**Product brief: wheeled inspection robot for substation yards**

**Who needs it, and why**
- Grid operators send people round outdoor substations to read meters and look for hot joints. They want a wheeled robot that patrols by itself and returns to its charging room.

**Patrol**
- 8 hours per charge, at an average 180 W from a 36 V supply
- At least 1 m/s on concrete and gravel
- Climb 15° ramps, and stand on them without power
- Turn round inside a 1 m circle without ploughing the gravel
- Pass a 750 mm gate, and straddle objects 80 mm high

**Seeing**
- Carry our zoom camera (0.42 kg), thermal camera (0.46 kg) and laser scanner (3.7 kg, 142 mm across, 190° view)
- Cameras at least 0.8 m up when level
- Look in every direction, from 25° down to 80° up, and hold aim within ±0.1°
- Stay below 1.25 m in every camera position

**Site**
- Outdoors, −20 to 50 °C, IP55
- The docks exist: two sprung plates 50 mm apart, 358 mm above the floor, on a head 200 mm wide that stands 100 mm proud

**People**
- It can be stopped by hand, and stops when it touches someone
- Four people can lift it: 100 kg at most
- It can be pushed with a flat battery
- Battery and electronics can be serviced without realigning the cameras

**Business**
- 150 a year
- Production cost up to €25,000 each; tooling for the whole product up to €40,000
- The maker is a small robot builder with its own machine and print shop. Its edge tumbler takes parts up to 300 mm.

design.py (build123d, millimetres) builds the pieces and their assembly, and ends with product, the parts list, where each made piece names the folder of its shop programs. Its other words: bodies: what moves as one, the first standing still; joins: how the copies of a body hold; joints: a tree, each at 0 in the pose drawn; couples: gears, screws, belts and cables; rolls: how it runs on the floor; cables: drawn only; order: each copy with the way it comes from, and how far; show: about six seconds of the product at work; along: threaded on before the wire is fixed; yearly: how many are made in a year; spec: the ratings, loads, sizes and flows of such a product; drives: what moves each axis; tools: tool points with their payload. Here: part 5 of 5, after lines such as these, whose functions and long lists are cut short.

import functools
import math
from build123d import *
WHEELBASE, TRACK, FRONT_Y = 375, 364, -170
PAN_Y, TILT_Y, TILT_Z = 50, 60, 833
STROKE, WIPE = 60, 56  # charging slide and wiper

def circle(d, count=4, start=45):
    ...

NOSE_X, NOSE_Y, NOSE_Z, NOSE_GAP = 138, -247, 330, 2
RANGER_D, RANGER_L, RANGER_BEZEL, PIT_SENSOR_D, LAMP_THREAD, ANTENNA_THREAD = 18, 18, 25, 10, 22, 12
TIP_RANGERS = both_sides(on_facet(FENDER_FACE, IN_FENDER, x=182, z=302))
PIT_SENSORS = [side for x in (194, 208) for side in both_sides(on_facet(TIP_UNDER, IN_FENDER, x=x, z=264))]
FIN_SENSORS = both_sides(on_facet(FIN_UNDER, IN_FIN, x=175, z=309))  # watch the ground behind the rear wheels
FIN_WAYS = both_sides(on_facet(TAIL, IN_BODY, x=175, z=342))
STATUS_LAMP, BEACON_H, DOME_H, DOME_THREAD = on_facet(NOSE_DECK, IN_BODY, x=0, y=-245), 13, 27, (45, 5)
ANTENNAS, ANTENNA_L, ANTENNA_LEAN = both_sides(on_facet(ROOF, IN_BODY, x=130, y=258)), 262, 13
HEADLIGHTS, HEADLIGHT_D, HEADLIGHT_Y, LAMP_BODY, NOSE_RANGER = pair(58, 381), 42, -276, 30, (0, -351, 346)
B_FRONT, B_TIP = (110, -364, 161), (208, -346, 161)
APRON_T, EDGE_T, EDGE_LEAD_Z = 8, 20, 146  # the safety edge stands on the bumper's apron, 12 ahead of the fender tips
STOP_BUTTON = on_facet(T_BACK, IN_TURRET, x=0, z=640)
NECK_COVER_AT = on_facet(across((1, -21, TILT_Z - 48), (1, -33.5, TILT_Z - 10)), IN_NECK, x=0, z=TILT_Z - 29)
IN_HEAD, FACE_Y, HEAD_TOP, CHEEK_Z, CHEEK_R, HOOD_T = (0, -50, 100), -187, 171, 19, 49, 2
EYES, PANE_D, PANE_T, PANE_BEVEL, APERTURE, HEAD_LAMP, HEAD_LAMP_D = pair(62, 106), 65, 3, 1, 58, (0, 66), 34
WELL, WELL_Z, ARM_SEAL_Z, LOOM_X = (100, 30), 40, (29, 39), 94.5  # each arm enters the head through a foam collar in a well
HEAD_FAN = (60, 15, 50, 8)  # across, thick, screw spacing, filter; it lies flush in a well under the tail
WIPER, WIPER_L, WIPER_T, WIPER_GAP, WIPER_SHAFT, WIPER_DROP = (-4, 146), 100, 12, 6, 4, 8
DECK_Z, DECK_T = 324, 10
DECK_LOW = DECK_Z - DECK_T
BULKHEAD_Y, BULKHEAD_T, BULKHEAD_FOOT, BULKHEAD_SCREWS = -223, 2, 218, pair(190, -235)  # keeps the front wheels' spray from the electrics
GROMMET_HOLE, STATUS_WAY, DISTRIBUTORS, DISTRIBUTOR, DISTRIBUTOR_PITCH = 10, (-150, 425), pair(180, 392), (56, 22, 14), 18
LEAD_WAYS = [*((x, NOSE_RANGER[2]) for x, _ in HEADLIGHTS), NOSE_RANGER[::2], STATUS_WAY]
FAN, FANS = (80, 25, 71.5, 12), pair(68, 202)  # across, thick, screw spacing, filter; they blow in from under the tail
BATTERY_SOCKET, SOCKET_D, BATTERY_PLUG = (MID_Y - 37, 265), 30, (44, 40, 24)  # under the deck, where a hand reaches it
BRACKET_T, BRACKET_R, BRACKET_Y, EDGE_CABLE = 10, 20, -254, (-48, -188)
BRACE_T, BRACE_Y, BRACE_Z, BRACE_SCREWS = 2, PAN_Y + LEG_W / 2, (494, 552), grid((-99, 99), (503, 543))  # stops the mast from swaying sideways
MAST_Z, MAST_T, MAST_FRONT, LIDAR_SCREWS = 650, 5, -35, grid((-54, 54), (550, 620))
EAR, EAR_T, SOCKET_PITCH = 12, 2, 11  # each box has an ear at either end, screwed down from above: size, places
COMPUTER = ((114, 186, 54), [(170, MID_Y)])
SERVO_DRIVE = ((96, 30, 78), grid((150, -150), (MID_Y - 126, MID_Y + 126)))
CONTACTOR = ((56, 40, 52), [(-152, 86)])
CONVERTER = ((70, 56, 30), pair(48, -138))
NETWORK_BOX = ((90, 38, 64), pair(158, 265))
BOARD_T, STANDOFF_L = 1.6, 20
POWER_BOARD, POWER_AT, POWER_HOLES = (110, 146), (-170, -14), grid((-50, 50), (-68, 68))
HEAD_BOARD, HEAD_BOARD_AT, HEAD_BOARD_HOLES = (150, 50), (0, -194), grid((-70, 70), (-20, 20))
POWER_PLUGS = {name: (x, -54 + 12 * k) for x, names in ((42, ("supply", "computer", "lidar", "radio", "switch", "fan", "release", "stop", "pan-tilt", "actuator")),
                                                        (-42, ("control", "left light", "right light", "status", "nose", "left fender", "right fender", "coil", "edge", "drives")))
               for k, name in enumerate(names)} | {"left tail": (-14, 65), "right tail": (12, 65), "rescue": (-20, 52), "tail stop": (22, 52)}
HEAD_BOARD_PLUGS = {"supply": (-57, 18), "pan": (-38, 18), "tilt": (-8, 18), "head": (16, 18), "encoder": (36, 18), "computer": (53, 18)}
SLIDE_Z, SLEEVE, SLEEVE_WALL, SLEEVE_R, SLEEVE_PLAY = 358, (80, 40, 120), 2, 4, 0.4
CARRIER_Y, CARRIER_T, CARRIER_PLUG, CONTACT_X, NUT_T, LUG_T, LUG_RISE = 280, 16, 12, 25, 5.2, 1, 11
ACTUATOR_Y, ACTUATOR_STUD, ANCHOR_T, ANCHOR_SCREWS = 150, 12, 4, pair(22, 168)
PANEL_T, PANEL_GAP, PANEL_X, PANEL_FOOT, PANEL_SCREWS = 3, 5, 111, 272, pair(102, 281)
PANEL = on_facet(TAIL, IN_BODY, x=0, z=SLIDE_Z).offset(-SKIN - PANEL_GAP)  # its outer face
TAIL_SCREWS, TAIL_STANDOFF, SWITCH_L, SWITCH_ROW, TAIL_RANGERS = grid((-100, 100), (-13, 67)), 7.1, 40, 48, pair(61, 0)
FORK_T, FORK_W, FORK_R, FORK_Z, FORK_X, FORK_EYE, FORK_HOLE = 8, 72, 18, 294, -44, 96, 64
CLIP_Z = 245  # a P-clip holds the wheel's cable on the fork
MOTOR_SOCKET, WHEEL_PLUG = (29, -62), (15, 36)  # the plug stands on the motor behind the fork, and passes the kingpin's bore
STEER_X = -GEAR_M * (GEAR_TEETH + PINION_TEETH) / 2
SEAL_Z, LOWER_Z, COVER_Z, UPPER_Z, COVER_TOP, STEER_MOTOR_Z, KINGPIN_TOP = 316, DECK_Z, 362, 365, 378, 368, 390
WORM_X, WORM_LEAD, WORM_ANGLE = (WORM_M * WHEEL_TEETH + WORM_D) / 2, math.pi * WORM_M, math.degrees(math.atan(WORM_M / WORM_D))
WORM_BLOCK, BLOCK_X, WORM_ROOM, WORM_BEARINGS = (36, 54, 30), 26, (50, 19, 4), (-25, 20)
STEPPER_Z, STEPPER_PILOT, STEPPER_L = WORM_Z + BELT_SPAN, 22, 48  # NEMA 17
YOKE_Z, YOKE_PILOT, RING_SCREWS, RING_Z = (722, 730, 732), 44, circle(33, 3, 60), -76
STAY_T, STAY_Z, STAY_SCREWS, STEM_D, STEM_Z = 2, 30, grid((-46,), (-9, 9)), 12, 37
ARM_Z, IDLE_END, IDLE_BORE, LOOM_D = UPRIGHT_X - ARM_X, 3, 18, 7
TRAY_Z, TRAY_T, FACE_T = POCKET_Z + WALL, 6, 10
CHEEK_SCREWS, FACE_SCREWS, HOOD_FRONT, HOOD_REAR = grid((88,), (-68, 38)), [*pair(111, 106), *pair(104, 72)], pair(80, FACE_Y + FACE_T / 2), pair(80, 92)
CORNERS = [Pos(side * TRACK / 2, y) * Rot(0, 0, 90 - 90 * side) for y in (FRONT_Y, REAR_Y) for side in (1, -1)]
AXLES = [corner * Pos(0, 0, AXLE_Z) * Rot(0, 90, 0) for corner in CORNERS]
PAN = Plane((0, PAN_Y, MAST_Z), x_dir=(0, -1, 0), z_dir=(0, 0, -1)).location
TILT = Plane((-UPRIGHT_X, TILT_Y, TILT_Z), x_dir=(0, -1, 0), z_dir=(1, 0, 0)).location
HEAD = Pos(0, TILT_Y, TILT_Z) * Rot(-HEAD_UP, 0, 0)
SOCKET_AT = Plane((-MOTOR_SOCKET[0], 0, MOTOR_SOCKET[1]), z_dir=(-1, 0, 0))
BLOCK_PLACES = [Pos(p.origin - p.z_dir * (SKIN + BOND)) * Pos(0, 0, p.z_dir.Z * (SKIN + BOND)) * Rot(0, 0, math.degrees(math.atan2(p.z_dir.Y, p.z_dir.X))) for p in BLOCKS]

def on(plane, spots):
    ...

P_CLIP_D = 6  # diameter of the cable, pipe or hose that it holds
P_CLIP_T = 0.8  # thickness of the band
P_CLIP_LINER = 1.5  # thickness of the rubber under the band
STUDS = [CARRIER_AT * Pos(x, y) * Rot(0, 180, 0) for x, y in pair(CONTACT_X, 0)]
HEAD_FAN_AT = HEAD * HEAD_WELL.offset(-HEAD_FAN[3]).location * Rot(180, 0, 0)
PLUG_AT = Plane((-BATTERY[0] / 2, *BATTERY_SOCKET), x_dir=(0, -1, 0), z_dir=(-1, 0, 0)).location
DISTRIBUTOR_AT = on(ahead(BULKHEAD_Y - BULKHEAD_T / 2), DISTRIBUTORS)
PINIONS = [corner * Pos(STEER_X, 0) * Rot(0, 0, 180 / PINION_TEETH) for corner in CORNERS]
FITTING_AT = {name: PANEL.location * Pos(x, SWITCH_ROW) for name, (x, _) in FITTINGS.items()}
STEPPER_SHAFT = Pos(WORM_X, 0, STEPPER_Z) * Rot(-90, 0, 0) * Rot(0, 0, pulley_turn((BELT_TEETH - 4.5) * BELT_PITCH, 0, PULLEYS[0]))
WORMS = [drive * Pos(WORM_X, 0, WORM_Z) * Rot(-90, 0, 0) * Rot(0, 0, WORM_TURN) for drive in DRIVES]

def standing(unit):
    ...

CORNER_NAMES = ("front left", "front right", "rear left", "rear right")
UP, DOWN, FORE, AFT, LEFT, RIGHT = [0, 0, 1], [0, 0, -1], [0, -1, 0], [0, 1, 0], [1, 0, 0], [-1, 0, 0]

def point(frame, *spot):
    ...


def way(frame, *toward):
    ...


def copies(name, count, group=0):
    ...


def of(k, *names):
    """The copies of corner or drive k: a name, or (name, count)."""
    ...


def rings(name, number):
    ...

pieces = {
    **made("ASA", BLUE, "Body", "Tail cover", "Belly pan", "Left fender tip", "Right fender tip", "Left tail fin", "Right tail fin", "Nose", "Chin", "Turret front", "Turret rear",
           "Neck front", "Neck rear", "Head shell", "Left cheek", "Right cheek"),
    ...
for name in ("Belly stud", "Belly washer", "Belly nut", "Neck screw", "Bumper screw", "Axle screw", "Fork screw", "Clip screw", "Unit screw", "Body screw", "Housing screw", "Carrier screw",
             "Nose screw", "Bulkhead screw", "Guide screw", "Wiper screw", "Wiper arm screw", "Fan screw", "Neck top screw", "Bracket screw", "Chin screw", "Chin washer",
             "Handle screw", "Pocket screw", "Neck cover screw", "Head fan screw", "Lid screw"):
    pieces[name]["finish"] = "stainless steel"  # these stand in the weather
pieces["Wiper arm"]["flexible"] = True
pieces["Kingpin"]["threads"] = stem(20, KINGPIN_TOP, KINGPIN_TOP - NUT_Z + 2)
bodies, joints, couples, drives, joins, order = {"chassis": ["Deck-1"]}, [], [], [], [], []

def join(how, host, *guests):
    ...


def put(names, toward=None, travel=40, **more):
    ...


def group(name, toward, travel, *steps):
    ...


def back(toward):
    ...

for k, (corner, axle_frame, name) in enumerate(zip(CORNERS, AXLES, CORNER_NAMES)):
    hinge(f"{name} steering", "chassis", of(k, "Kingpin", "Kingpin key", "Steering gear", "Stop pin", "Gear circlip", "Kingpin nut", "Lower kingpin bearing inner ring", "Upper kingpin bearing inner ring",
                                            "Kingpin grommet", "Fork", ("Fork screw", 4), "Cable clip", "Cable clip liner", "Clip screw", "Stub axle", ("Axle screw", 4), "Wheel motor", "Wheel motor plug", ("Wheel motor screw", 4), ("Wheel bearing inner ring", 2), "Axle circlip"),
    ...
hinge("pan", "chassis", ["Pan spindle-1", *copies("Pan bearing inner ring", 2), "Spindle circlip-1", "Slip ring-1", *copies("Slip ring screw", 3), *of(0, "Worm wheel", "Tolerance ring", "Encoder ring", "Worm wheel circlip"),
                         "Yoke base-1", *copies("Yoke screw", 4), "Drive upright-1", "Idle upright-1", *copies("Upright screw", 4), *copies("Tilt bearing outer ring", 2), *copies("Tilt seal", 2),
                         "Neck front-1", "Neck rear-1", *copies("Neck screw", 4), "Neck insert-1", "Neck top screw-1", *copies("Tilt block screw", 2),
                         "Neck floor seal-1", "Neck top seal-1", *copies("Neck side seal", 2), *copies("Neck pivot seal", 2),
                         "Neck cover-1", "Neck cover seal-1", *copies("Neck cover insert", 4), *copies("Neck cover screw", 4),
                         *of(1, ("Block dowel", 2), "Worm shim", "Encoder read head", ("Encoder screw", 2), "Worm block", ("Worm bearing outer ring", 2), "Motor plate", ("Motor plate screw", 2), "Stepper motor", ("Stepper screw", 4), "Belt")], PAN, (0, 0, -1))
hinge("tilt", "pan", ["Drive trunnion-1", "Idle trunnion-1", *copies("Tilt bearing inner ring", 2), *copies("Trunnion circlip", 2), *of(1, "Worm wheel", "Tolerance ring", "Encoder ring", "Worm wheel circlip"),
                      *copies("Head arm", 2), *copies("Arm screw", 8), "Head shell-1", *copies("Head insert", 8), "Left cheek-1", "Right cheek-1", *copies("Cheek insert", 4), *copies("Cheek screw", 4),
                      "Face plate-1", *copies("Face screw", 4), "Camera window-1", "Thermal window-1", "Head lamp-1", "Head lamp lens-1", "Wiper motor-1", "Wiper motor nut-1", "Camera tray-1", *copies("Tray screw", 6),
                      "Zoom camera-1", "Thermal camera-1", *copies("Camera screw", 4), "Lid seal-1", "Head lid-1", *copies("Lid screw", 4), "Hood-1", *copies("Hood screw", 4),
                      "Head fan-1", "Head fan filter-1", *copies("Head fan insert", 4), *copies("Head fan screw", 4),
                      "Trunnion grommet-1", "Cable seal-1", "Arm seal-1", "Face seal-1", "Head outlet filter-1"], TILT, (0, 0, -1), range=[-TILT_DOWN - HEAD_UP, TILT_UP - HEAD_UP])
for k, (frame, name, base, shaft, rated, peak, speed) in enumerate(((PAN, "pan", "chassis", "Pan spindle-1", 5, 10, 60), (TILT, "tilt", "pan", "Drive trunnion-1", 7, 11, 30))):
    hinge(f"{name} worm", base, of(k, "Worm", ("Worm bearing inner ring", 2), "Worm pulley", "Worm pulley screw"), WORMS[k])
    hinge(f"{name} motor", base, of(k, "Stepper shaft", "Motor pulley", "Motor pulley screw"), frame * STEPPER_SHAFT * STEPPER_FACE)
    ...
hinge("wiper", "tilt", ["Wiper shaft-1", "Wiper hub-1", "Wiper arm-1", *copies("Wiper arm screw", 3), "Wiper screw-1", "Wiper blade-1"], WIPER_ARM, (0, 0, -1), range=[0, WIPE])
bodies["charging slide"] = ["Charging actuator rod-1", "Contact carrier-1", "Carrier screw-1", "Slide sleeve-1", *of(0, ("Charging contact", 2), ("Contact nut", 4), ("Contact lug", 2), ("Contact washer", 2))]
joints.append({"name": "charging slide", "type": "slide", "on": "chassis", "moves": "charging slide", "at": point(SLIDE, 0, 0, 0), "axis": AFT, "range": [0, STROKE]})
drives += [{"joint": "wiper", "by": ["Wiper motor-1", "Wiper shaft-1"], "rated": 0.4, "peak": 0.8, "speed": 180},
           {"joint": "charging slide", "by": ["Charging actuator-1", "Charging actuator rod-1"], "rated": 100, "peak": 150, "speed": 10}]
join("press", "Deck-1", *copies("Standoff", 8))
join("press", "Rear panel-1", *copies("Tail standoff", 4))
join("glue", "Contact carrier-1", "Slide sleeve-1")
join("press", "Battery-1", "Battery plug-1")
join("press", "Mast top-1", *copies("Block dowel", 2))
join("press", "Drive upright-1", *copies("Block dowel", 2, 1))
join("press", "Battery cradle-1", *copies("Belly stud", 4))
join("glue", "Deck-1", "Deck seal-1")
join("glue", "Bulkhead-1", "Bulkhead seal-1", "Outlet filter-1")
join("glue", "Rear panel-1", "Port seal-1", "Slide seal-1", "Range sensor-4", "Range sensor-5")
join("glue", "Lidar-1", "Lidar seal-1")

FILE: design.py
join("glue", "Pan housing-1", "Turret seal-1")
join("glue", "Turret rear-1", "Turret seam seal-1", "Apron seal-1")
join("press", "Turret front-1", *copies("Turret insert", 6))
join("glue", "Body-1", "Turret foot seal-1", "Left tail seal-1", "Right tail seal-1")
join("glue", "Yoke base-1", "Neck floor seal-1")
join("glue", "Neck rear-1", "Neck top seal-1", "Neck side seal-1")
join("press", "Neck front-1", "Neck insert-1", *copies("Neck cover insert", 4))
join("glue", "Neck front-1", "Neck side seal-2", "Neck cover seal-1")
join("press", "Idle trunnion-1", "Trunnion grommet-1")
join("glue", "Head arm-1", "Cable seal-1")
join("glue", "Head arm-2", "Arm seal-1")
join("glue", "Head shell-1", "Lid seal-1", "Face seal-1", "Head outlet filter-1")
join("glue", "Battery strap-1", "Battery pad-1")
join("glue", "Belly pan-1", "Belly seal-1")
join("press", "Nose-1", *copies("Nose insert", 2))
join("glue", "Nose-1", *copies("Headlight", 2), "Range sensor-1")
join("glue", "Bumper-1", "Safety edge-1")
join("press", "Pan housing-1", "Pan seal-1")
join("press", "Pan spindle-1", *copies("Pan bearing inner ring", 2))
join("glue", "Body-1", "Left fender tip-1", "Right fender tip-1", *copies("Body block", 4), "Range sensor-2", "Range sensor-3")
join("glue", "Tail cover-1", "Left tail fin-1", "Right tail fin-1")
join("glue", "Turret front-1", "Badge-1", "Turret seam seal-2", *copies("Vent membrane", 2))
join("press", "Head shell-1", *copies("Head insert", 8), *copies("Head fan insert", 4))
for housing, lens in (("Headlight-1", "Headlight lens-1"), ("Headlight-2", "Headlight lens-2"), ("Head lamp-1", "Head lamp lens-1")):
    join("glue", housing, lens)  # as their maker seals them
join("glue", "Face plate-1", "Camera window-1", "Thermal window-1", "Head lamp-1")
for k, (hand, upright_name) in enumerate((("Left", "Drive"), ("Right", "Idle"))):
    join("press", f"Mast leg-{k + 1}", *copies("Mast nut", 2, k), *copies("Mast nut", 2, k + 2))
    join("glue", f"{hand} fender tip-1", f"Pothole sensor-{k + 1}", f"Pothole sensor-{k + 3}")
    join("glue", f"{hand} tail fin-1", f"Pothole sensor-{k + 5}")
    join("press", f"{upright_name} upright-1", *of(k, "Tilt bearing outer ring", "Tilt seal"))
    join("glue", f"{upright_name} upright-1", *of(k, "Neck pivot seal"))
    join("snap", f"{upright_name} trunnion-1", f"Trunnion circlip-{k + 1}")
    join("press", f"{hand} cheek-1", *copies("Cheek insert", 2, k))
for k in range(4):
    join("press", *of(k, "Body block", "Body insert"))

# ---------------------------------------------------------------- order of assembly
# Every screw that goes into metal, and the wiper motor's nose, takes medium thread lock. Worms, gears and taper bearings are packed with grease.
# Service: with the wheels steered across, the belly pan passes down between them; the battery's plug lies behind it, and the battery
# comes down on its cradle and slides out sideways. Bumper, chin, bracket and the fans' mats come off from below, and each wheel motor unplugs
# at its fork; the nose's plugs are reached from the front wheel arches. The tail cover (four screws) bares switches and radio. The turret's rear half
# (two) and, with the status lamp's dome unscrewed, its front half (four) bare lidar and pan drive. The shell (four) then lifts and draws off
# forward, and every box, board and mat on the deck comes out upward. The head stays on throughout, and keeps its aim.
order += [put("Deck-1"), put(copies("Standoff", 8), DOWN, 30), put("Deck grommet-1", UP, 15), put("Deck seal-1", UP, 15), put(copies("Handle", 3), DOWN, 10), put(copies("Handle screw", 6), UP, 25)]
for k, name in enumerate(CORNER_NAMES):
    order += group(f"{name} steering unit", UP, 60, put(of(k, "Steering housing")), put(rings("Lower kingpin bearing", k + 1), DOWN), put(of(k, "Kingpin seal"), DOWN),
                   put(of(k, "Kingpin"), DOWN, 105), put(of(k, "Kingpin key"), path=[way(CORNERS[k], 4.5, 0, 0), [0, 0, 60]]),
                   group(f"{name} gear", UP, 60, put(of(k, "Steering gear")), put(of(k, "Stop pin"), DOWN, 15)), put(of(k, "Gear circlip"), UP, 35), put(of(k, ("Housing dowel", 2)), UP, 20),
                   group(f"{name} steering drive", UP, 50, put(of(k, "Steering cover")), put(of(k, "Steering motor", "Steering motor shaft"), UP, 50), put(of(k, ("Steering motor screw", 4)), DOWN, 30),
                         put(of(k, "Pinion key"), path=[way(PINIONS[k], 3, 0, 0), [0, 0, -30]]), put(of(k, "Steering pinion"), DOWN, 30), put(of(k, "Pinion circlip"), DOWN, 10)),
                   put(rings("Upper kingpin bearing", k + 1), UP, 30), put(of(k, "Kingpin nut"), UP, 15), put(of(k, "Kingpin grommet"), UP, 15))
    order += [put(of(k, ("Housing screw", 4)), DOWN, 70)]
order += [*group("strap", UP, 170, put("Battery strap-1"), put("Battery pad-1", DOWN, 170)), put(copies("Strap screw", 2), UP, 20),
          *group("battery", DOWN, 200, put("Battery cradle-1"), put(copies("Belly stud", 4), UP, 15), put("Battery-1", UP, 140)), put(copies("Cradle screw", 4), DOWN, 20),
          put("Battery plug-1", path=[[-12, 0, 0], [0, 0, -100]]), put(copies("Fan", 2), DOWN, 30), put(copies("Fan filter", 2), DOWN, 15), put(copies("Fan screw", 8), DOWN, 50),
          put(["Computer-1", *copies("Servo drive", 4), "Contactor-1", "Converter 24 V-1", "Converter 12 V-1", "Radio bridge-1", "Ethernet switch-1"], UP, 170), put(copies("Unit screw", 20), UP, 170),
          *group("actuator", UP, 170, put("Actuator bracket-1"), put(["Charging actuator-1", "Charging actuator rod-1"], AFT, 30), put("Actuator nut-1", FORE, 15)), put(copies("Actuator screw", 2), UP, 60),
          put("Guide block-1", AFT, 70), put(copies("Guide screw", 2), DOWN, 30),
          *group("carrier", AFT, 130, put("Contact carrier-1"), put(copies("Charging contact", 2), AFT, 35), put(copies("Contact nut", 2), FORE, 20), put(copies("Contact lug", 2), FORE, 15),
                 put(copies("Contact washer", 2), FORE, 15), put(copies("Contact nut", 2, 1), FORE, 15), put("Slide sleeve-1", FORE, 35)), put("Carrier screw-1", AFT, 30),
          *group("rear panel", AFT, 40, put("Rear panel-1"), put(copies("Tail standoff", 4), list(-PANEL.z_dir), 15), put("Port seal-1", AFT, 10), put("Slide seal-1", FORE, 25),
                 put("Main switch-1", list(-PANEL.z_dir), 25), put("Main switch nut-1", list(PANEL.z_dir), 20),
                 put(["Brake release button-1", "Service socket-1", "Fuse holder-1", "Range sensor-4", "Range sensor-5"], list(PANEL.z_dir), 50),
                 put(["Tail emergency stop-1", "Tail emergency stop button-1"], list(PANEL.z_dir), 35),
                 put([*copies("Panel nut", 2), "Fuse holder nut-1", "Emergency stop nut-2"], list(-PANEL.z_dir), 45)), put(copies("Panel screw", 2), UP, 120),
          *group("bulkhead", UP, 140, put("Bulkhead-1"), put([*copies("Bulkhead grommet", 4), "Outlet filter-1"], AFT, 10), put(copies("Sensor distributor", 2), FORE, 20),
                 put(copies("Distributor nut", 2), AFT, 15), put("Bulkhead seal-1", in_place="wound")),  # the seal is pushed on along the edge
          put(copies("Bulkhead screw", 2), UP, 20),
          put("Bumper bracket-1", DOWN, 170), put(copies("Bracket screw", 4), DOWN, 170), put("Chin-1", FORE, 190), put(copies("Chin washer", 2), DOWN, 10), put(copies("Chin screw", 2), DOWN, 25),
          *group("bumper", FORE, 40, put("Bumper-1"), put("Safety edge-1", FORE, 25)), put(copies("Bumper screw", 4), DOWN, 25),
          *group("nose", UP, 100, put("Nose-1"), put(copies("Nose insert", 2), DOWN, 20), put(["Headlight-1", "Headlight lens-1"], FORE, 100), put(["Headlight-2", "Headlight lens-2"], FORE, 100),
                 put("Range sensor-1", FORE, 30)), put(copies("Nose screw", 2), DOWN, 25),
          put(["Power board-1", "Pan-tilt board-1"], UP, 170), put(copies("Board screw", 8), UP, 20)]


def worm_drive(k, frame, screws):
    """Wheel, encoder and worm cartridge onto a spindle or trunnion."""
    along, out = way(frame, 0, 0, 1), way(frame, 0, 1, 0)
    return [put(of(k, "Encoder ring"), along, 30),
            *group(f"worm wheel {k + 1}", along, 30, put(of(k, "Worm wheel")), put(of(k, "Tolerance ring"), along, 15)), put(of(k, "Worm wheel circlip"), along, 10),
            {"put": of(k, "Encoder read head"), "path": [[6 * v for v in out], [40 * v for v in along]]}, put(of(k, ("Encoder screw", 2)), along, 20),
            *group(f"worm cartridge {k + 1}", way(frame, 1, 0, 0), 8 if k == 0 else 50, put(of(k, "Worm block")),
                   group(f"worm {k + 1}", out, 60, put(of(k, "Worm")), put(rings("Worm bearing", 2 * k + 1), back(out), 15), put(rings("Worm bearing", 2 * k + 2), out, 30)),
                   put(of(k, "Worm shim"), out, 25), put(of(k, "Motor plate"), out, 25), put(of(k, ("Motor plate screw", 2)), out, 20), put(of(k, "Stepper motor", "Stepper shaft"), back(out), 30), put(of(k, ("Stepper screw", 4)), out, 15),
                   put(of(k, "Motor pulley", "Worm pulley"), out, 25), put(of(k, "Motor pulley screw"), way(frame * STEPPER_SHAFT, 1, 0, 0), 10),
                   put(of(k, "Worm pulley screw"), way(WORMS[k], 1, 0, 0), 8), put(of(k, "Belt"), in_place="wound")),  # the endless belt is slipped on with the motor slid inward
            put(of(k, ("Block dowel", 2)), back(along), 30), put(copies(screws, 2), back(along), 30)]


for k in range(2):
    order += group(f"mast leg {k + 1}", UP, 170, put(f"Mast leg-{k + 1}"), put(copies("Mast nut", 2, k), UP, 10), put(copies("Mast nut", 2, k + 2), DOWN, 10))
order += [put(copies("Mast screw", 4), DOWN, 25), put("Mast brace-1", UP, 170), put(copies("Brace screw", 4), AFT, 25), *[put(f"Brace nut-{k + 1}", path=[[0, -15, 0], [math.copysign(40, x), 0, 0]]) for k, (x, _) in enumerate(BRACE_SCREWS)],
          *group("pan unit", UP, 170, put("Mast top-1"),
                 group("pan bearings", UP, 20, put("Pan housing-1"), put(rings("Pan bearing", 1), UP, 70), put("Pan spacer-1", UP, 60), put(rings("Pan bearing", 2), UP, 30),
                       put("Pan housing circlip-1", UP, 20), put("Pan seal-1", UP, 15), put("Turret seal-1", UP, 15)),
                 put(copies("Pan housing screw", 4), DOWN, 20), put("Pan spindle-1", UP, 100), put("Spindle circlip-1", DOWN, 30), worm_drive(0, PAN, "Pan block screw"),
                 put(["Slip ring-1", "Slip ring stem-1"], UP, 125), put(copies("Slip ring screw", 3), UP, 15), put("Stem nut-1", DOWN, 20),
                 put("Slip ring stay-1", DOWN, 30), put(copies("Stay screw", 2), DOWN, 15), put("Stem nut-2", DOWN, 15),
                 group("lidar", FORE, 30, put("Lidar-1"), put("Lidar seal-1", in_place="wound")),  # the strip is stuck on round the window
                 put(copies("Lidar screw", 4), AFT, 16)),
          put(copies("Mast screw", 4, 1), UP, 25), *group("belly", DOWN, 140, put("Belly pan-1"), put("Belly seal-1", UP, 10)),
          put(copies("Belly washer", 4), DOWN, 10), put(copies("Belly nut", 4), DOWN, 15)]
yoke_steps = [put("Yoke base-1")]
for k, (name, side) in enumerate((("Drive", RIGHT), ("Idle", LEFT))):
    yoke_steps += group(f"{name.lower()} upright", UP, 20, put(f"{name} upright-1"), put(rings("Tilt bearing", k + 1), side, 25), put(of(k, "Tilt seal"), side, 15), put(of(k, "Neck pivot seal"), side, 10),
                        put(f"{name} trunnion-1", side, 60), put(of(k, "Trunnion circlip"), back(side), 30))
HEAD_UP_WAY, HEAD_FORE, FAN_WAY = way(HEAD, 0, 0, 1), way(HEAD, 0, -1, 0), way(HEAD_FAN_AT, 0, 0, -1)
order += [*group("yoke", UP, 30, *yoke_steps, put(copies("Upright screw", 4), DOWN, 20), put("Neck floor seal-1", DOWN, 10), put("Trunnion grommet-1", RIGHT, 15), worm_drive(1, TILT, "Tilt block screw")),
          put(copies("Yoke screw", 4), UP, 20),
          *group("neck front", FORE, 110, put("Neck front-1"), put(["Neck insert-1", "Neck side seal-2"], AFT, 15), put([*copies("Neck cover insert", 4), "Neck cover seal-1"], list(NECK_COVER_AT.z_dir), 15),
                 put("Neck cover-1", list(NECK_COVER_AT.z_dir), 10), put(copies("Neck cover screw", 4), list(NECK_COVER_AT.z_dir), 10)),
          *group("neck rear", AFT, 80, put("Neck rear-1"), put(["Neck top seal-1", "Neck side seal-1"], FORE, 10)),
          put("Neck top screw-1", AFT, 60), put(copies("Neck screw", 2), RIGHT, 15), put(copies("Neck screw", 2, 1), LEFT, 15),
          put("Head arm-1", LEFT, 15), put("Head arm-2", RIGHT, 15), put(copies("Arm screw", 4), RIGHT, 20), put(copies("Arm screw", 4, 1), LEFT, 20), put(["Cable seal-1", "Arm seal-1"], HEAD_UP_WAY, 45),
          *group("head", HEAD_UP_WAY, 80, put("Head shell-1"), put(copies("Head insert", 8), HEAD_UP_WAY, 15), put("Face seal-1", HEAD_FORE, 20),
                 put("Head outlet filter-1", path=[way(HEAD, 0, 0, 40), way(HEAD, 0, 15, 0), way(HEAD, 0, 0, 100)]),
                 put(copies("Head fan insert", 4), FAN_WAY, 40), put("Head fan-1", FAN_WAY, 30), put("Head fan filter-1", FAN_WAY, 15), put(copies("Head fan screw", 4), FAN_WAY, 35),
                 group("face", HEAD_FORE, 70, put("Face plate-1"), put(["Camera window-1", "Thermal window-1"], HEAD_FORE, 10), put(["Head lamp-1", "Head lamp lens-1"], HEAD_FORE, 30),
                       put(["Wiper motor-1", "Wiper shaft-1"], back(HEAD_FORE), 30), put("Wiper motor nut-1", HEAD_FORE, 25),
                       group("wiper", HEAD_FORE, 15, put("Wiper hub-1"), put("Wiper arm-1", HEAD_FORE, 10), put("Wiper blade-1", back(HEAD_FORE), 10), put(copies("Wiper arm screw", 3), HEAD_FORE, 10)),
                       put("Wiper screw-1", RIGHT, 15)),
                 [put(f"Face screw-{k + 1}", path=[way(HEAD, 0, 20, 0), way(HEAD, -0.6 * x, 0, 130)]) for k, (x, _) in enumerate(FACE_SCREWS)]),
          *group("left cheek", LEFT, 40, put("Left cheek-1"), put(copies("Cheek insert", 2), HEAD_UP_WAY, 15)), *group("right cheek", RIGHT, 40, put("Right cheek-1"), put(copies("Cheek insert", 2, 1), HEAD_UP_WAY, 15)),
          put(copies("Cheek screw", 4), HEAD_UP_WAY, 165),
          {"group": "cameras", "steps": [put("Camera tray-1"), put(["Zoom camera-1", "Thermal camera-1"], HEAD_UP_WAY, 10), put(copies("Camera screw", 4), back(HEAD_UP_WAY), 15)]},
          put("@cameras", path=[way(HEAD, 0, 0, 6), way(HEAD, 0, 10, 0), way(HEAD, 0, 0, 110)]),
          put(copies("Tray screw", 6), HEAD_UP_WAY, 20), put("Lid seal-1", HEAD_UP_WAY, 20), put("Head lid-1", HEAD_UP_WAY, 20), put(copies("Lid screw", 4), HEAD_UP_WAY, 15),
          put("Hood-1", HEAD_UP_WAY, 70), put(copies("Hood screw", 4), HEAD_UP_WAY, 15)]
# Each wheel's lead goes down the kingpin plug first, and is laid into the open slot before the fork closes it; the slit grommet is opened to take it.
for k, name in enumerate(CORNER_NAMES):
    out = way(CORNERS[k], 1, 0, 0)
    order += [*group(f"{name} fork", DOWN, 20, put(of(k, "Fork")), put(of(k, "Cable clip", "Cable clip liner"), back(out), 15), put(of(k, "Clip screw"), back(out), 15)), put(of(k, ("Fork screw", 4)), DOWN, 25),
              *group(f"{name} axle", out, 110, put(of(k, "Stub axle")), put(of(k, "Wheel motor", "Wheel motor shaft"), back(out), 95), put(of(k, ("Wheel motor screw", 4)), out, 25),
                     put(of(k, "Wheel key"), path=[way(AXLES[k], 3.2, 0, 0), way(AXLES[k], 0, 0, 30)])),
              put(of(k, ("Axle screw", 4)), path=[way(CORNERS[k], -110, 0, 0), [0, 0, -100]]),
              put(of(k, "Wheel motor plug"), path=[[0, 0, 10], way(CORNERS[k], -90, 0, 0), [0, 0, -100]]),
              *group(f"{name} wheel", out, 90, put(of(k, "Wheel")), put(of(k, "Tyre"), out, 80), put(of(k, "Wheel seal"), back(out), 15), put(rings("Wheel bearing", 2 * k + 1), out, 60),
                     put(of(k, "Wheel spacer"), out, 50), put(rings("Wheel bearing", 2 * k + 2), out, 30)),
              put(of(k, "Axle circlip"), out, 30),
              *group(f"{name} flange", out, 35, put(of(k, "Drive flange")), put(of(k, "Hub cap"), out, 10)),  # the cap is pressed in on the bench, with an anvil under the flange's hub
              put(of(k, ("Flange screw", 4)), out, 25)]
shell_steps = [put("Body-1"), put("Turret foot seal-1", UP, 30), put(["Left fender tip-1", "Right fender tip-1"], DOWN, 90), put("Left tail seal-1", AFT, 30), put("Right tail seal-1", AFT, 30)]
for k, place in enumerate(BLOCK_PLACES):
    shell_steps += group(f"body block {k + 1}", way(place, -1, 0, 0), 20, put(of(k, "Body block")), put(of(k, "Body insert"), DOWN, 15))
shell_steps += [put(f"Pothole sensor-{k + 1}", list(plane.z_dir), 20) for k, plane in enumerate(PIT_SENSORS)]
shell_steps += [put(f"Range sensor-{k + 2}", list(plane.z_dir), 25) for k, plane in enumerate(TIP_RANGERS)]
shell_steps += [put("Status lamp-1", list(STATUS_LAMP.z_dir), 25), put("Status lamp nut-1", list(-STATUS_LAMP.z_dir), 20)]
order += [put(copies("Body shim", 4), UP, 10), {"group": "shell", "steps": shell_steps}, put("@shell", path=[[0, 0, 180], [0, -680, 0]]), put(copies("Body screw", 4), DOWN, 25),
          {"group": "turret front", "steps": [put("Turret front-1"), put(copies("Turret insert", 6), AFT, 15), put("Turret seam seal-2", path=[[0, 1, 0], [30, 0, 0], [0, 40, 0]]), put("Badge-1", FORE, 10),
                                              put(copies("Vent membrane", 2), path=[[0, 0, 8], [0, 220, 0]])]},
          put("@turret front", path=[[0, -40, 0.9], [0, -38, 0], [0, 0, 20], [0, -380, 0]]), put(copies("Turret screw", 4), AFT, 20), put("Status lamp dome-1", list(STATUS_LAMP.z_dir), 10),
          *group("turret rear", AFT, 340, put("Turret rear-1"), put("Turret seam seal-1", FORE, 10), put("Apron seal-1", path=[[0, 3, -3], [0, 30, -10]]),
                 put(["Emergency stop-1", "Emergency stop button-1"], list(STOP_BUTTON.z_dir), 30), put("Emergency stop nut-1", list(-STOP_BUTTON.z_dir), 25)), put(copies("Pocket screw", 2), AFT, 60),
          *group("tail", AFT, 140, put("Tail cover-1"), put(copies("Tail grommet", 2), list(-PANEL.z_dir), 15), put(["Left tail fin-1", "Right tail fin-1"], AFT, 40),
                 put(copies("Pothole sensor", 2, 2), list(FIN_SENSORS[0].z_dir), 20),
                 *([put(of(k, "Antenna O-ring"), list(plane.z_dir), 10), put(of(k, "Antenna base", "Antenna"), list(plane.z_dir), 25),
                    put(of(k, "Antenna nut"), list(-plane.z_dir), 20)] for k, plane in enumerate(ANTENNAS))),
          put(copies("Tail screw", 4), list(PANEL.z_dir), 15)]

# ---------------------------------------------------------------- cables
# 36 V, 32 A, 64 A peak: battery (fuse, protection) -> plug -> 2 x 6 mm2 -> contactor -> 2 x 4 mm2 to the front pair of servo drives, and the
#   same to the rear pair. Each drive feeds one wheel motor with its brake and encoder through the kingpin, and one steering motor with its
#   encoder. The drives hang on the computer's CAN bus, and on a control lead from the power board (torque off, forward, reverse, brake release).
# The battery's gauge is on the same bus, and reports charge, current, cell temperature, docking and any refusal to charge.
# 36 V, 8 A: contactor's input -> main switch, which is a 10 A breaker -> 24 V and 12 V converters. With it off, the contactor is open too.
# 24 V, 7 A: converter -> power board -> fuses -> computer, lidar, radio, switch, fans, lamps, and the sensors on RS-485; each fender's
#   three sensors meet in a distributor.
# Two stop buttons lie in series, one on the turret and one in the tail, which the head never covers.
# Their first contacts, 24 V 1 A: brake release button -> the contactor's coil. The computer reads the mirror contact, and keeps the coil off until it is told to go on.
# Their second contacts, 24 V 2 A: pan-tilt board with the wiper, charging actuator, and the drives' torque-off inputs. So either button
#   cuts all twelve drives, and the brakes close; computer, radio and cameras stay on.
# Safety edge: opens the drives' forward input, so that the robot stops and can still back away. Near anything that lidar or range
#   sensors see it creeps at 0.2 m/s, and stops within the edge's overtravel.
# Tail: either range sensor opens the drives' reverse input within 600 of anything, which holds reversing to 0.05 m/s and 120 N, enough to dock.
#   A pothole sensor in each fin stops it short of an edge.
# Brake release button, 24 V 1 A: while it is held it takes the supply from the contactor's coil and gives it to the four brakes, so that the robot can
#   be pushed but not driven. It lies after both stop buttons. The steering has no brake, and turns by hand.
# Service socket: two poles take 24 V from outside, through a fuse and a diode, to the same stop loop, so that the brakes lift with a dead battery;
#   two take a hand charger, 42 V 5 A, to the battery's charging poles.
# 12 V, 1 A: converter -> 1.6 A fuse -> slip ring (2 A a way) -> both cameras and the head's fan. Each camera has its own Ethernet channel, and its own port on the switch.
# Pan-tilt board, 24 V 1.35 A a phase: pan stepper and encoder direct; tilt stepper, tilt encoder, wiper and head lamp through the slip ring.
# Charge, 42 V 10 A: contacts -> plug -> the battery's protection board, which keeps them dead until it is docked, and warms the cells below 0 C.
# Heat: the two fans draw 90 m3/h against 75 Pa of slots and mats, which carries 110 W and 50 W of sun away at 5 K over the air. The head's fan
#   draws 15 m3/h, for 12 W and 15 W of sun at 5 K. All three idle below 30 C.
# Twist: each wheel's lead lies in two and a half loose turns round its steering motor, 600 long for 90 degrees either way; the head's loom lies in
#   three turns in the neck, 545 long for 55 degrees either way of the middle of the tilt, where it is laid in slack.
# The leads of stop button, status lamp, fin sensors and slip ring have in-line plugs; these and the cable ties are left out
cables = []


def cable(d, *corners, body="chassis"):
    """A cable along straight runs with bends of three diameters, or of a corner's fourth number; a name among the corners is the body that carries those after it."""
    run, radii = [], [(*corner, 3.2 * d)[3] for corner in corners if not isinstance(corner, str)]
    for corner in corners:
        body, run = (corner, run) if isinstance(corner, str) else (body, [*run, (body, Vector(*corner[:3]))])
    ways = [(b - a).normalized() for (_, a), (_, b) in zip(run, run[1:])]
    through = [(*run[0], ways[0])]
    for (owner, at), radius, come, go in zip(run[1:], radii[1:], ways, ways[1:]):
        reach = radius * math.tan(math.radians(come.get_angle(go)) / 2)
        through += [(owner, at - come * reach, come), (owner, at + go * reach, go)] if reach > 0.5 else [(owner, at, go)]
    through.append((*run[-1], ways[-1]))
    cables.append({"d": d, "finish": "black rubber", "through": [[owner, [round(v, 2) for v in at], [round(v, 4) for v in toward]] for owner, at, toward in through]})


def plug(box, k, slot):
    """A socket in the row on top of a box, counted from its middle."""
    long, wide, high = box[0]
    return tuple(point(standing(box)[k], slot * SOCKET_PITCH * (long > wide), slot * SOCKET_PITCH * (long < wide), high))


def board_plug(at, spot):
    return (at[0] + spot[0], at[1] + spot[1], DECK_LOW + STANDOFF_L + BOARD_T)


def over(d, start, z, *via, end=None, then=()):
    """Up from a plug to the height z, along the spots given, and down to another plug or on through more corners."""
    cable(d, start, (*start[:2], z), *((*spot, z) for spot in via), *([(*end[:2], z), end] if end else then))


def to_lidar(x):
    """Between the battery and the mast's brace, then up to the scanner's back."""
    return [(x, RISER, BRACE_Z[0] - 6), (x, PAN_Y, BRACE_Z[0] - 6), (x, 0, 518), (x, MAST_FRONT, 518)]


power = {name: board_plug(POWER_AT, spot) for name, spot in POWER_PLUGS.items()}
head = {name: board_plug(HEAD_BOARD_AT, spot) for name, spot in HEAD_BOARD_PLUGS.items()}
FRONT_LANE, REAR_LANE, SIDE_LANE, RISER, BULKHEAD_LANE = -84, 126, 94, 112.5, BULKHEAD_Y + 14
COIL_R, COIL_Z, LOOM_R, LOOM_PITCH = 30, KINGPIN_TOP + 23, 23, 7.5
TO_FRONT, TO_REAR, FROM_TAIL = [(-SIDE_LANE, FRONT_LANE)], [(-114, REAR_LANE)], [(-SIDE_LANE, 240), (-SIDE_LANE, 170)]
ACROSS, AROUND = [*TO_FRONT, (SIDE_LANE, FRONT_LANE)], [(SIDE_LANE, FRONT_LANE), (114, -10), (114, REAR_LANE)]

for k, (corner, name) in enumerate(zip(CORNERS, CORNER_NAMES)):
    drive = 2 * (k % 2) + k // 2
    x, y, _ = point(corner, 0, 0, 0)
    start, low, clip_x = plug(SERVO_DRIVE, drive, 1.5), FORK_Z + 3.5, FORK_X - FORK_T - P_CLIP_T - P_CLIP_LINER - P_CLIP_D / 2
    hand, end = 1 if k in (0, 3) else -1, point(AXLES[k] * SOCKET_AT.location, 0, 0, WHEEL_PLUG[1])
    turns = [circle(2 * math.sqrt(2) * COIL_R, 1, -hand * (math.degrees(math.acos(-COIL_R / STEER_X)) + 45 + 90 * n))[0] for n in range(10)]
    coil = [(*point(corner, STEER_X + u, v, COIL_Z + 2 * n), COIL_R - 0.5) for n, (u, v) in enumerate(turns)]
    cable(6, start, (*start[:2], coil[-1][2]), *coil[::-1], (x, y, COIL_Z), f"{name} steering", (x, y, KINGPIN_TOP + 2), (x, y, low), point(corner, clip_x, 0, low),
          point(corner, clip_x, 0, CLIP_Z - 14), (*end[:2], end[2] + 6), end)
    start, motor = plug(SERVO_DRIVE, drive, -1.5), Vector(point(corner, STEER_X, 0, 446))
    over(4, start, motor.Z, then=[tuple(motor + (Vector(*start[:2], motor.Z) - motor).normalized() * 21)])
gauge, main, *charge, hand_charge = (point(PLUG_AT, along, BATTERY_PLUG[1] / 2, BATTERY_PLUG[2] / 2) for along in (17, 8, -4, -10, -16))
inlet = plug(CONTACTOR, 0, -2)
cable(11, main, (*main[:2], 380), (inlet[0], main[1], 462), (*inlet[:2], 462), inlet)
for slot, drive, z in ((0, 2, 452), (1, 3, 440)):
    over(9, plug(CONTACTOR, 0, slot), z, end=plug(SERVO_DRIVE, drive, -2.5))
    over(9, plug(SERVO_DRIVE, drive, -3.5), 466, end=plug(SERVO_DRIVE, drive - 2, -3.5))
over(4, plug(COMPUTER, 0, 7), 418, end=plug(SERVO_DRIVE, 1, 0.5))
over(4, plug(COMPUTER, 0, -7), 418, end=plug(SERVO_DRIVE, 0, 0.5))
over(4, plug(SERVO_DRIVE, 0, -0.5), 420, *ACROSS[::-1], end=plug(SERVO_DRIVE, 2, -0.5))
over(4, plug(SERVO_DRIVE, 2, 0.5), 434, end=plug(SERVO_DRIVE, 3, 0.5))
over(4, power["drives"], 440, (-200, 20), end=plug(SERVO_DRIVE, 2, 3.5))
over(4, plug(SERVO_DRIVE, 2, 2.5), 425, *ACROSS, end=plug(SERVO_DRIVE, 0, 2.5))
over(4, plug(SERVO_DRIVE, 0, 3.5), 420, end=plug(SERVO_DRIVE, 1, 3.5))
over(4, plug(SERVO_DRIVE, 1, 2.5), 426, (114, REAR_LANE), *TO_REAR, end=plug(SERVO_DRIVE, 3, 2.5))
over(4, gauge, 394, (-SIDE_LANE + 4, FRONT_LANE), ACROSS[1], end=plug(COMPUTER, 0, -3))
for d, start, z, via, fitting, u, deep in ((6, plug(CONTACTOR, 0, -1), 414, TO_REAR, "main", 4, PANEL_T + SWITCH_L), (6, plug(CONVERTER, 1, 2), 406, [*TO_FRONT, (-116, -40), *TO_REAR], "main", -4, PANEL_T + SWITCH_L),
                                           (3, power["release"], 400, [(-112, 60), (-110, 116)], "release", 0, SWITCH_L), (4, power["tail stop"], 424, [(-110, 60), *TO_REAR], "stop", 0, 22),
                                           (3, power["rescue"], 408, [(-124, 70), *TO_REAR], "service", 3, 20), (4, hand_charge, 428, [(-117, 2), *TO_REAR], "service", -3, 20),
                                           (4, plug(CONVERTER, 1, 0), 416, AROUND, "fuse", 2.5, SWITCH_L)):
    end = point(FITTING_AT[fitting], u, 0, -deep)
    over(d, start, z, *via, (end[0], 170), then=[(end[0], 225, end[2]), end])
for side, sign, ranger_at, sensor, hole in zip(("left", "right"), (1, -1), on(PANEL, TAIL_RANGERS[::-1]), FIN_SENSORS, FIN_WAYS):
    lane, end = [(-116, 60), (-114, 114), (sign * 84, 124), (sign * 84, 170)], point(ranger_at, 0, 0, -RANGER_L)
    over(3, power[f"{side} tail"], 378 + 2 * sign, *lane, then=[(end[0], 240, end[2]), end])
    (x, y, z), end = point(hole.location, 0, 0, -14), point(sensor.location, 0, 0, -10)
    over(3, power[f"{side} tail"], 394 + 2 * sign, *lane, (sign * 84, 250), (sign * 110, y - 6), (x, y), then=[(x, y, z), (x, end[1] - 20, z + 1), end])
over(5, plug(CONVERTER, 1, -2), 380, end=plug(CONVERTER, 0, -2))
over(5, plug(CONVERTER, 0, 2), 386, (20, FRONT_LANE), *TO_FRONT, end=power["supply"])
over(4, power["computer"], 400, *ACROSS, end=plug(COMPUTER, 0, -5))
over(5, power["control"], 411, *ACROSS, end=plug(COMPUTER, 0, -4))
over(4, power["pan-tilt"], 376, *TO_FRONT, (-SIDE_LANE, -150), end=head["supply"])
over(4, head["computer"], 406, (SIDE_LANE, FRONT_LANE), end=plug(COMPUTER, 0, -6))
over(4, power["radio"], 420, (-118, 0), *TO_REAR, (SIDE_LANE, 170), (SIDE_LANE, 240), end=plug(NETWORK_BOX, 0, -3))
over(4, power["switch"], 412, (-121, 0), *TO_REAR, *FROM_TAIL[::-1], end=plug(NETWORK_BOX, 1, 3))
over(4, power["lidar"], 430, (-118, -20), *TO_REAR, (-50, RISER), then=to_lidar(-50))
over(4, power["coil"], 395, end=plug(CONTACTOR, 0, 2))
for x, y in FANS:
    over(3, power["fan"], 388, (-110, 10), (-110, 118), (x, 126), (x, 152), then=[(x, 152, DECK_Z + 7), (x, y - 8, DECK_Z + 7), (x, y - 8, DECK_LOW - 1)])
over(4, power["stop"], 446, (-114, 40), *TO_REAR, (-70, 170), (-70, 250), (-27, 250), (-27, RISER),
     then=[(-27, RISER, 560), (0, 98, 600), point(STOP_BUTTON.location, 0, 0, -41), point(STOP_BUTTON.location, 0, 0, -22)])  # the loop brings its plug to the tail
over(3, power["edge"], 366, *TO_FRONT, (-SIDE_LANE, EDGE_CABLE[1]),
     then=[(-SIDE_LANE, EDGE_CABLE[1], DECK_Z + 7), (*EDGE_CABLE, DECK_Z + 7), (*EDGE_CABLE, 296), (0, BRACKET_Y + 9, 250), (0, BRACKET_Y + 9, EDGE_LEAD_Z), (0, B_FRONT[1], EDGE_LEAD_Z)])
over(3, power["actuator"], 395, (-110, 60), (-110, 116), end=(0, ACTUATOR_Y + 11, SLIDE_Z + 17))

for k, (side, (x, z), neck) in enumerate(zip(("left", "right"), HEADLIGHTS, DISTRIBUTOR_AT)):
    over(3, power[f"{side} light"], 431 + 4 * k, *TO_FRONT, (x, BULKHEAD_LANE), then=[(x, BULKHEAD_LANE, LEAD_WAYS[k][1]), (x, NOSE_Y + 11, LEAD_WAYS[k][1]), (x, NOSE_Y + 11, z), (x, HEADLIGHT_Y + 24, z)])
    x, y, z = point(neck, 0, 0, -10)
    over(4, power[f"{side} fender"], z, *ACROSS[:2 - k], (math.copysign(SIDE_LANE, x), y + 13), (x, y + 13), then=[(x, y, z)])
    for slot, (plane, deep, straight) in enumerate(((TIP_RANGERS[k], RANGER_L, 16), (PIT_SENSORS[k], 10, 26), (PIT_SENSORS[k + 2], 10, 26)), -1):
        start, bend = point(neck, slot * math.copysign(DISTRIBUTOR_PITCH, x), -DISTRIBUTOR[1] / 2 - 5, DISTRIBUTOR[2] / 2), point(plane.location, 0, 0, -deep - straight)
        cable(3, start, (*start[:2], 350), (bend[0], bend[1] + 14, 335), bend, point(plane.location, 0, 0, -deep))
over(3, power["status"], STATUS_WAY[1], *TO_FRONT, (-SIDE_LANE, BULKHEAD_LANE), (STATUS_WAY[0], BULKHEAD_LANE), (STATUS_WAY[0], BULKHEAD_Y - 14), then=[point(STATUS_LAMP.location, 0, 0, z) for z in (-27, -16)])
over(3, power["nose"], 416, *TO_FRONT, (0, BULKHEAD_LANE), then=[(0, BULKHEAD_LANE, NOSE_RANGER[2]), (0, NOSE_RANGER[1] + RANGER_L, NOSE_RANGER[2])])
for k, plane in enumerate(ANTENNAS):  # the loop lets the tail cover stand off while they are unplugged
    over(3, plug(NETWORK_BOX, 0, 2 + k), 430 + 4 * k, (20, 280), (20, 246), then=[point(plane.location, 0, 0, -40), point(plane.location, 0, 0, -12)])
over(4, plug(NETWORK_BOX, 1, -3), 424, end=plug(NETWORK_BOX, 0, -2))
over(4, plug(NETWORK_BOX, 1, -2), 431, *FROM_TAIL, (SIDE_LANE, RISER + 6), end=plug(COMPUTER, 0, 5))
over(4, plug(NETWORK_BOX, 1, -1), 436, *FROM_TAIL, (-42, RISER), then=to_lidar(-42))
to_stem = ((plug(NETWORK_BOX, 1, 0), 441, FROM_TAIL), (plug(NETWORK_BOX, 1, 1), 451, FROM_TAIL), (head["tilt"], 445, AROUND), (head["head"], 450, AROUND))
for k, ((start, z, via), (u, v)) in enumerate(zip(to_stem, circle(8, 5, 90))):
    x, high = 26 + 5 * k, 560 + 6 * k
    over(4, start, z, *via, (x, RISER), then=[(x, RISER, high), (u, PAN_Y + v, high), (u, PAN_Y + v, MAST_Z - STEM_Z)])
(x, y, z), (u, v) = point(FITTING_AT["fuse"], -2.5, 0, -SWITCH_L), circle(8, 5, 90)[4]
cable(4, (x, y, z), (x, 225, z), (x, 170, 440), (46, RISER, 440), (46, RISER, 584), (u, PAN_Y + v, 584), (u, PAN_Y + v, MAST_Z - STEM_Z))
motor = point(PAN, WORM_X, WORM_BLOCK[1] / 2 - STEPPER_L, STEPPER_Z)
over(4, head["pan"], 455, *AROUND, (52, RISER), then=[(52, RISER, motor[2]), (52, *motor[1:]), motor])
over(3, head["encoder"], 459, *AROUND, (-34, RISER), then=[(-34, RISER, 600), (-34, PAN_Y, 600), (-34, PAN_Y, MAST_Z - 8)])
RING_TOP, FAN_OUT = MAST_Z - RING_Z + 8, point(HEAD, LOOM_X, 0, TRAY_Z)
motor = point(TILT, WORM_X - 21.15, -15, STEPPER_Z - 7)
cable(3, (motor[0], PAN_Y + 3, RING_TOP), (motor[0], PAN_Y + 3, motor[2]), motor, body="pan")
cable(3, (-6, PAN_Y - 3, RING_TOP), (-6, PAN_Y - 3, TILT_Z - 36), point(TILT, 0, 36, 8), body="pan")
coil = [(n * LOOM_PITCH / 4, TILT_Y + 2 * LOOM_R * (n % 4 in (1, 2)), TILT_Z + 1 - 2 * LOOM_R * (n % 4 > 1)) for n in range(12)]
cable(LOOM_D, (0, PAN_Y + 4, RING_TOP), (0, PAN_Y + 4, TILT_Z - 54), *coil, (3 * LOOM_PITCH, TILT_Y, TILT_Z), "tilt", point(HEAD, 70, 0, 0), point(HEAD, LOOM_X, 0, 0), FAN_OUT, body="pan")
(zoom, eye), (thermal, _), inner, wiper_z = *EYES, FACE_Y + FACE_T, WIPER[1] - WIPER_DROP
for corners in ([(LOOM_X, 0, eye), (zoom, -20, eye), (zoom, inner + 117, eye)], [(LOOM_X, 0, eye + 8), (thermal, 0, eye + 8), (thermal, inner + 101, eye + 8)],
                [(LOOM_X, 0, wiper_z), (WIPER[0], 0, wiper_z), (WIPER[0], inner + 52, wiper_z)],
                [(LOOM_X, 0, 90), (0, 0, 90), (0, -128, 90), (0, -128, HEAD_LAMP[1]), (0, FACE_Y + 24, HEAD_LAMP[1])]):  # the loom's leads
    cable(3, FAN_OUT, *(point(HEAD, *corner) for corner in corners), body="tilt")
cable(3, FAN_OUT, point(HEAD, LOOM_X, 0, 128), point(HEAD, 0, 40, 144), *(point(HEAD_FAN_AT, 0, -5, z) for z in (26, HEAD_FAN[1] - 1)), body="tilt")
for k, (stud, end) in enumerate(zip(STUDS, charge)):  # the loop pays out the stroke
    (x, y, z), high, lane = point(stud, 0, LUG_RISE, NUT_T + 10), 456 + 5 * k, -112 - 5 * k
    cable(4, (x, y, z), (x, ACTUATOR_Y, z), "chassis", (x, ACTUATOR_Y + STROKE / 2, high), (lane, REAR_LANE, high), (lane, end[1] + 12, high), (*end[:2], high), end, body="charging slide")

SPOT_TURN = math.degrees(math.atan2(WHEELBASE, TRACK))
STRAIGHT = {f"{name} steering": 0 for name in CORNER_NAMES}
product = {
    "name": "Wheeled substation inspection robot",
    "yearly": 150,
    "pieces": pieces,
    "bodies": bodies,
    "joins": joins,
    "joints": joints,
    "couples": couples,
    "drives": drives,
    "rolls": {"along": FORE, "wheels": [[f"{name} wheel", f"Tyre-{k + 1}"] for k, name in enumerate(CORNER_NAMES)]},
    "tools": [{"on": "Camera tray-1", "at": point(HEAD, 0, FACE_Y, EYES[0][1]), "payload_kg": 0}],
    "cables": cables,
    "order": order,
    "spec": {"grams": 80000, "volts": 36, "watts": 180, "run_hours": 8, "ip": 55, "use": "outdoor", "celsius": [-20, 50]},
    "show": [{"move": {"roll": 500}, "seconds": 1.5},
             {"move": {"pan": 75, "tilt": 45}, "seconds": 1.2},
             {"light": True, "move": {"wiper": WIPE}, "seconds": 0.5},
             {"move": {"wiper": 0, "pan": -60, "tilt": -20}, "seconds": 1.5},
             {"move": {"pan": 0, "tilt": 0, **{f"{name} steering": round(SPOT_TURN) * (-1 if k in (0, 3) else 1) for k, name in enumerate(CORNER_NAMES)}}, "seconds": 1},
             {"move": {**STRAIGHT, "charging slide": STROKE}, "seconds": 1}],
}
